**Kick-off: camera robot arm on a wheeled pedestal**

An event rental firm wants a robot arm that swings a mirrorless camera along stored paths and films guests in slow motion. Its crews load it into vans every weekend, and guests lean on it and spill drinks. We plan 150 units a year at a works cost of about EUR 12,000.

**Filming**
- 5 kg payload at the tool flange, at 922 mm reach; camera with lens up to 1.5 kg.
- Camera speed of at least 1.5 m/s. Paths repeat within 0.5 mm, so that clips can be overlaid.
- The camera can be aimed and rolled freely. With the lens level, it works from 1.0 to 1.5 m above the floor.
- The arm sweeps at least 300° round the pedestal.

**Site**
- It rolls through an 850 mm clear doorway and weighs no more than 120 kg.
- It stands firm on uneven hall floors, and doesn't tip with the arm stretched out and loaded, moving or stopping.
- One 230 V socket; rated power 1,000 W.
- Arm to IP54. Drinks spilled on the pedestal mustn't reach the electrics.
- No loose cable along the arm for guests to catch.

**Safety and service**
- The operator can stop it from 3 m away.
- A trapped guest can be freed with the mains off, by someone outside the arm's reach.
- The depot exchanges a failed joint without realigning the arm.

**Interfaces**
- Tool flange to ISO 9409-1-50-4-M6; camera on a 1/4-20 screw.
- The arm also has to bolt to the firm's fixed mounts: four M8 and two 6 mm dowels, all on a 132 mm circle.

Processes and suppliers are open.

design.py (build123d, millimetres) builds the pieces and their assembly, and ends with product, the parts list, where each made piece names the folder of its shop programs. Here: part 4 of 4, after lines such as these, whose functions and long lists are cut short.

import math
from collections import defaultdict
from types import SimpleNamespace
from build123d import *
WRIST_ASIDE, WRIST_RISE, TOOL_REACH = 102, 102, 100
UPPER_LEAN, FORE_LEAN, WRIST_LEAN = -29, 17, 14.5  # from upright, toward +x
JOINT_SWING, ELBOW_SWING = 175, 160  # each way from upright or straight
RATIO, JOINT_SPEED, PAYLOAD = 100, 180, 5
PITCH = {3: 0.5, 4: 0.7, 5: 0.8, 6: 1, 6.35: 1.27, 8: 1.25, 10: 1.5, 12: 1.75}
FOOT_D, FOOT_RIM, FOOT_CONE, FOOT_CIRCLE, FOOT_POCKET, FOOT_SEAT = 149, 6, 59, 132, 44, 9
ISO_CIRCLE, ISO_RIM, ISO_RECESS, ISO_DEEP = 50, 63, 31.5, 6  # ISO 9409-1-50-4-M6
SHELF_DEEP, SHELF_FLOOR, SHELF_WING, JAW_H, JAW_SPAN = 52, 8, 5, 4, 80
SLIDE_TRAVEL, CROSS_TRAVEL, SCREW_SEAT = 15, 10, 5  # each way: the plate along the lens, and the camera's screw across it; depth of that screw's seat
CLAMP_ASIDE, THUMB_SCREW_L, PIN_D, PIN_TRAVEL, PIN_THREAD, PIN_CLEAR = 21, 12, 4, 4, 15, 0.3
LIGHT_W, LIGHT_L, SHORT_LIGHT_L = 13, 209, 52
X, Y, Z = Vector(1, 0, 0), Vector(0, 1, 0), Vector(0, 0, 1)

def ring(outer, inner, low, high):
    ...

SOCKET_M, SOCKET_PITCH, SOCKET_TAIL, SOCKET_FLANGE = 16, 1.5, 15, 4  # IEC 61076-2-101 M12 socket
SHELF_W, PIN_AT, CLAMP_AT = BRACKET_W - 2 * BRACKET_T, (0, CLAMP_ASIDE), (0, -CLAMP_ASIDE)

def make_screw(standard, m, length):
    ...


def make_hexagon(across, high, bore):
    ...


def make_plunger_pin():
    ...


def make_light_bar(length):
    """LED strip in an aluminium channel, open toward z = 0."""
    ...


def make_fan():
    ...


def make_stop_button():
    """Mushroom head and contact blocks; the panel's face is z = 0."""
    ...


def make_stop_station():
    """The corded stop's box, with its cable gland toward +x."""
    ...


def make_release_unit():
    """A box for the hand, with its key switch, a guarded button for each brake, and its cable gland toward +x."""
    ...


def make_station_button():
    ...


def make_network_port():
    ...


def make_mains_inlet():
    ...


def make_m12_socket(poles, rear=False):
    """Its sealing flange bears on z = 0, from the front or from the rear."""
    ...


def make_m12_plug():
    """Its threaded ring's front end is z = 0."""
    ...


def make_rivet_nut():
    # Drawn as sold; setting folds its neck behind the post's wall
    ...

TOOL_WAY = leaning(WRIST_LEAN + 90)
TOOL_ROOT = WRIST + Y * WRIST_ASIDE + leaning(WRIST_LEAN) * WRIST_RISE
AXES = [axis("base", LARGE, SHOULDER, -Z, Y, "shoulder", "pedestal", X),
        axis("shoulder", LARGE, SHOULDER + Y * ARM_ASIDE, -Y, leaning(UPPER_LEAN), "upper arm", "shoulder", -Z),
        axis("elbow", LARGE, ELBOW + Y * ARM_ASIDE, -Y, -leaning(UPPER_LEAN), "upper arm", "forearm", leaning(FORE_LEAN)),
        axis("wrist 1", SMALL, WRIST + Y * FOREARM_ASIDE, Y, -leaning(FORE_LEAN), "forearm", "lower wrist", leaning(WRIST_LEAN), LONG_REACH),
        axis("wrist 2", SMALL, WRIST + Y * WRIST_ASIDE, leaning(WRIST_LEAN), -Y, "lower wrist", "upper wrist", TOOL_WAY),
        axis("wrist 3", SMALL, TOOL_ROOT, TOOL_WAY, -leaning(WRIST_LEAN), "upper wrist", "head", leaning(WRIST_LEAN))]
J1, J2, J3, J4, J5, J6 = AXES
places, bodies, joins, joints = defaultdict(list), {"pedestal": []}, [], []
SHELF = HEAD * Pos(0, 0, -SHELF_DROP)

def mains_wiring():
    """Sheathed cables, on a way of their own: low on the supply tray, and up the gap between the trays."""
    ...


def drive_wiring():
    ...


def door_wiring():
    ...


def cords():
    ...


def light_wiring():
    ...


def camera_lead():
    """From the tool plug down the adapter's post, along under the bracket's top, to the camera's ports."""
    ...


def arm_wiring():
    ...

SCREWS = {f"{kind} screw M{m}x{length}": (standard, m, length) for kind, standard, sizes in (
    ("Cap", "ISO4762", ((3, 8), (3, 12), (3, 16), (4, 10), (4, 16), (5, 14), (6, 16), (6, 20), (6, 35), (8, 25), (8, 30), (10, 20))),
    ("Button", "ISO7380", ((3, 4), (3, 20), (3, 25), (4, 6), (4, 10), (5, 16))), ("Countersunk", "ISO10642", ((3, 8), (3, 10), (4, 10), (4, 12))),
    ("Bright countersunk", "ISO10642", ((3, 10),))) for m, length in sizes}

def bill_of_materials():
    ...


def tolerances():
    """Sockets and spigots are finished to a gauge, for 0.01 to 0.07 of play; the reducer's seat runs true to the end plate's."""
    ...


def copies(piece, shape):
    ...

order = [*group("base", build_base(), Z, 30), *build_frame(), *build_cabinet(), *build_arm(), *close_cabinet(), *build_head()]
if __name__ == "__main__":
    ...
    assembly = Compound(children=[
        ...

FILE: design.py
        *copies("Plunger pin", make_plunger_pin()),  # Plunger pin
        *copies("Plunger nut", make_hexagon(13, 4, 8)),  # Plunger nut
        *copies("Long light bar", make_light_bar(LIGHT_L)),  # Long light bar
        *copies("Short light bar", make_light_bar(SHORT_LIGHT_L)),  # Short light bar
        *copies("Fan", make_fan()),  # Fan
        *copies("Emergency stop", make_stop_button()),  # Emergency stop
        *copies("Stop station", make_stop_station()),  # Stop station
        *copies("Stop station button", make_station_button()),  # Stop station button
        *copies("Brake release unit", make_release_unit()),  # Brake release unit
        *copies("Network port", make_network_port()),  # Network port
        *copies("Panel nut", make_hexagon(27, 4, 22)),  # Panel nut
        *copies("Mains inlet", make_mains_inlet()),  # Mains inlet
        *copies("Tool socket", make_m12_socket(5, rear=True)),  # Tool socket
        *copies("Stop socket", make_m12_socket(5)),  # Stop socket
        *copies("Release socket", make_m12_socket(8)),  # Release socket
        *copies("Tool plug", make_m12_plug()),  # Tool plug
        *copies("Stop plug", make_m12_plug()),  # Stop plug
        *copies("Release plug", make_m12_plug()),  # Release plug
        *copies("Socket nut", make_hexagon(19, 3, SOCKET_M)),  # Socket nut
        *copies("Rivet nut", make_rivet_nut()),  # Rivet nut
        *copies("Toothed washer", ring(8, 4.3, 0, 0.5)),  # Toothed washer
        *copies("Cap screw M3x8", make_screw(*SCREWS["Cap screw M3x8"])),  # Cap screw M3x8
        *copies("Cap screw M3x12", make_screw(*SCREWS["Cap screw M3x12"])),  # Cap screw M3x12
        *copies("Cap screw M3x16", make_screw(*SCREWS["Cap screw M3x16"])),  # Cap screw M3x16
        *copies("Cap screw M4x10", make_screw(*SCREWS["Cap screw M4x10"])),  # Cap screw M4x10
        *copies("Cap screw M4x16", make_screw(*SCREWS["Cap screw M4x16"])),  # Cap screw M4x16
        *copies("Cap screw M5x14", make_screw(*SCREWS["Cap screw M5x14"])),  # Cap screw M5x14
        *copies("Cap screw M6x16", make_screw(*SCREWS["Cap screw M6x16"])),  # Cap screw M6x16
        *copies("Cap screw M6x20", make_screw(*SCREWS["Cap screw M6x20"])),  # Cap screw M6x20
        *copies("Cap screw M6x35", make_screw(*SCREWS["Cap screw M6x35"])),  # Cap screw M6x35

        *copies("Cap screw M8x25", make_screw(*SCREWS["Cap screw M8x25"])),  # Cap screw M8x25
        *copies("Cap screw M8x30", make_screw(*SCREWS["Cap screw M8x30"])),  # Cap screw M8x30
        *copies("Cap screw M10x20", make_screw(*SCREWS["Cap screw M10x20"])),  # Cap screw M10x20
        *copies("Button screw M3x4", make_screw(*SCREWS["Button screw M3x4"])),  # Button screw M3x4
        *copies("Button screw M3x20", make_screw(*SCREWS["Button screw M3x20"])),  # Button screw M3x20
        *copies("Button screw M3x25", make_screw(*SCREWS["Button screw M3x25"])),  # Button screw M3x25
        *copies("Button screw M4x6", make_screw(*SCREWS["Button screw M4x6"])),  # Button screw M4x6
        *copies("Button screw M4x10", make_screw(*SCREWS["Button screw M4x10"])),  # Button screw M4x10
        *copies("Button screw M5x16", make_screw(*SCREWS["Button screw M5x16"])),  # Button screw M5x16
        *copies("Countersunk screw M3x8", make_screw(*SCREWS["Countersunk screw M3x8"])),  # Countersunk screw M3x8
        *copies("Countersunk screw M3x10", make_screw(*SCREWS["Countersunk screw M3x10"])),  # Countersunk screw M3x10
        *copies("Countersunk screw M4x10", make_screw(*SCREWS["Countersunk screw M4x10"])),  # Countersunk screw M4x10
        *copies("Countersunk screw M4x12", make_screw(*SCREWS["Countersunk screw M4x12"])),  # Countersunk screw M4x12
        *copies("Bright countersunk screw M3x10", make_screw(*SCREWS["Bright countersunk screw M3x10"])),  # Bright countersunk screw M3x10
    ])

    # Each range is the controller's, about the upright or straight pose. Within them the links and the camera can meet each other and the pedestal
    bent = (0, UPPER_LEAN, FORE_LEAN - UPPER_LEAN, WRIST_LEAN - FORE_LEAN, 0, 0)
    for a, way, now in zip(AXES, (Z, Y, Y, Y, J5.out, J6.out), bent):
        on, moves = (a.driven, a.carrier) if a in (J1, J2) else (a.carrier, a.driven)
        swing = ELBOW_SWING if a is J3 else JOINT_SWING
        joints += [{"name": a.name, "type": "hinge", "on": on, "moves": moves, "at": a.at.position, "axis": way, "range": [-swing - now, swing - now]},
                   {"name": a.rotor, "type": "hinge", "on": a.carrier, "moves": a.rotor, "at": a.at.position, "axis": -way if a in (J1, J2) else way}]
    clamped, down = ["Thumb screw-1", "Slide plate-1"], -J5.out
    joints += [{"name": "camera clamp", "type": "screw", "on": "head", "moves": "camera clamp", "at": (SHELF * Pos(*CLAMP_AT)).position, "axis": down,
                "pitch": PITCH[6], "range": [0, 360 * (SHELF_FLOOR / PITCH[6] + 1)], "comes_out": True, "holds_by": clamped},
               {"name": "camera slide", "type": "slide", "on": "head", "moves": "camera", "at": SHELF.position, "axis": TOOL_WAY,
                "range": [-SLIDE_TRAVEL, SLIDE_TRAVEL], "after": {"camera clamp": 360}, "holds_by": clamped},
               {"name": "safety pin", "type": "slide", "on": "head", "moves": "safety pin", "at": (SHELF * Pos(*PIN_AT)).position, "axis": down,
                "range": [0, PIN_TRAVEL], "holds_by": ["Plunger body-1", "Plunger pin-1"]}]

    product = {
        "name": "Camera robot arm on pedestal",
        "yearly": 150,
        "pieces": bill_of_materials(),
        "bodies": bodies,
        # Screws are set with thread locker, those of the caps with sealant under their heads, and the output flanges with retaining compound on their faces;
        "joins": joins,
        "joints": joints,
        "tolerances": tolerances(),
        "stops": [{"joint": "camera slide", "at": end, "between": ["Slide plate-1", "Plunger pin-1"]} for end in (-SLIDE_TRAVEL, SLIDE_TRAVEL)],
        "couples": [{"follows": a.rotor, "drive": a.name, "ratio": -RATIO, "between": [a.cam, a.gear if a in (J1, J2) else a.disc], "unit": True} for a in AXES],
        # rated: the reducer's largest average torque. peak: where the boards limit the current; the reducers bear 204 and 36 N m repeated.
        # A large brake holds 220 N m at the joint, 1.7 times the shoulder's load; on a power cut it stops the level arm from 2 m/s in 20 degrees.
        "drives": [{"joint": a.name, "by": [a.stator, a.magnets], "rated": a.j.rated, "peak": a.j.peak, "speed": JOINT_SPEED, "brake": True} for a in AXES],
        # The 5 kg at the flange take in the camera head, which is drawn as a link besides: with the arm level they ask 130 N m of the shoulder.
        # In the bracket, 200 from the flange, camera and lens may weigh 2 kg: upside down they then ask 12.5 N m of wrist 1.
        "tools": [{"on": "Tool flange-1", "at": TOOL_ROOT + TOOL_WAY * TOOL_REACH, "payload_kg": PAYLOAD}],
        # Every lead that leaves a tray has a coded plug of its own, on controller, dimmer, fuse block or mains block, in reach from the door.
        # 230 V 10 A: inlet with fuse, switch and filter, to the mains block, which carries nothing else, and on to both supplies and their cases, by cables of 3 x 0.75 mm2.
        #   Earth goes from the inlet to the studs of door, cabinet, frame and both trays; base, riser and arm are bolted to the frame on masked faces.
        # 48 V 21 A: drive supply, two contactors in series, 15 A fuse, then the harness from board to board, each length with a signal lead on a plug of its own:
        #   2 x 1.5 mm2 on XT30 plugs (15 A, 30 A peak) to the elbow, and from the 5 A fuse on its board 2 x 0.5 mm2 on Pico-Lock plugs (6.5 A) to the wrists.
        #   The controller plans for 15 A at most; the shoulder, lifting 5 kg at 2 m/s with all its torque, takes 13 A.
        #   Each board drives its motor (0.135 N m/A: 15 A lasting and 19 A peak in large joints, 1.7 and 4.4 A in small), switches its brake (24 V by pulses),
        #   and reads its encoders (3.3 V) and its winding's thermistor, each by its own lead. The braking regulator hangs on the arm's side of the fuse and conducts above 52 V.
        # 12 V 0.75 A: the last board's fused outlet, with a shutter contact, to the tool socket; the camera's lead makes 5 V of it for the USB port, and plugs into the remote port.
        # 24 V 3.2 A: lighting supply, to controller and dimmer; the controller feeds the fan and sets the dimmer, which feeds the four light bars.
        # Stop: the two contacts of the door's button, in series with those of the corded one, go to the controller's two channels. It slows the arm, sets the brakes and drops
        #   both contactors, each by its own output. It starts again only if both mirror contacts have closed, and closes the contactors before it enables the supply.
        # Release, 24 V 0.42 A a large brake and 0.25 A a small one: the hand unit's own battery, its key switch and one hold-to-run button an axis, so that it works without mains.
        #   Six lines go by the door's eight-pole socket and the fuse block's signal poles into the signal lead, and each through a diode to its own coil; they return by 0 V.
        #   A second diode keeps them off the 48 V, so they can't feed a bridge, and no bus voltage opens a brake. Each board reads its coil's voltage,
        #   and the controller doesn't start while a line is live. A link is supported before its brake is opened.
        # A harness is two FEP cores and the signal lead (the CAN pair and the remaining release lines, 0.08 mm2, moved on by one pin at each joint).
        #   It is made and tested with its plugs, which pass the tubes, ways and notches one behind the other, and is tied at both ends.
        # The plugs on the boards and the door's slack are not drawn
        "cables": [*mains_wiring(), *drive_wiring(), *door_wiring(), *cords(), *light_wiring(), *arm_wiring(), camera_lead()],
        "order": order,
        "show": [{"light": True, "seconds": 0.3},
                 {"move": {"base": -120, "shoulder": 60, "elbow": 30, "wrist 1": -100, "wrist 2": 105}, "seconds": 1.5},
                 {"move": {"base": -30, "shoulder": 80, "elbow": 25, "wrist 1": -125, "wrist 2": 30, "wrist 3": 25}, "seconds": 1.2},
                 {"move": {"base": 60, "shoulder": 35, "elbow": -25, "wrist 1": -10, "wrist 2": -20, "wrist 3": -15}, "seconds": 1.6},
                 {"move": {a.name: 0 for a in AXES}, "seconds": 1.4}],
        "spec": {"grams": 91000, "volts": 230, "watts": 1000,
                 "mates": [["Tool flange-1", f"PCD {ISO_CIRCLE}"], ["Foot-1", f"PCD {FOOT_CIRCLE}"]]},
    }
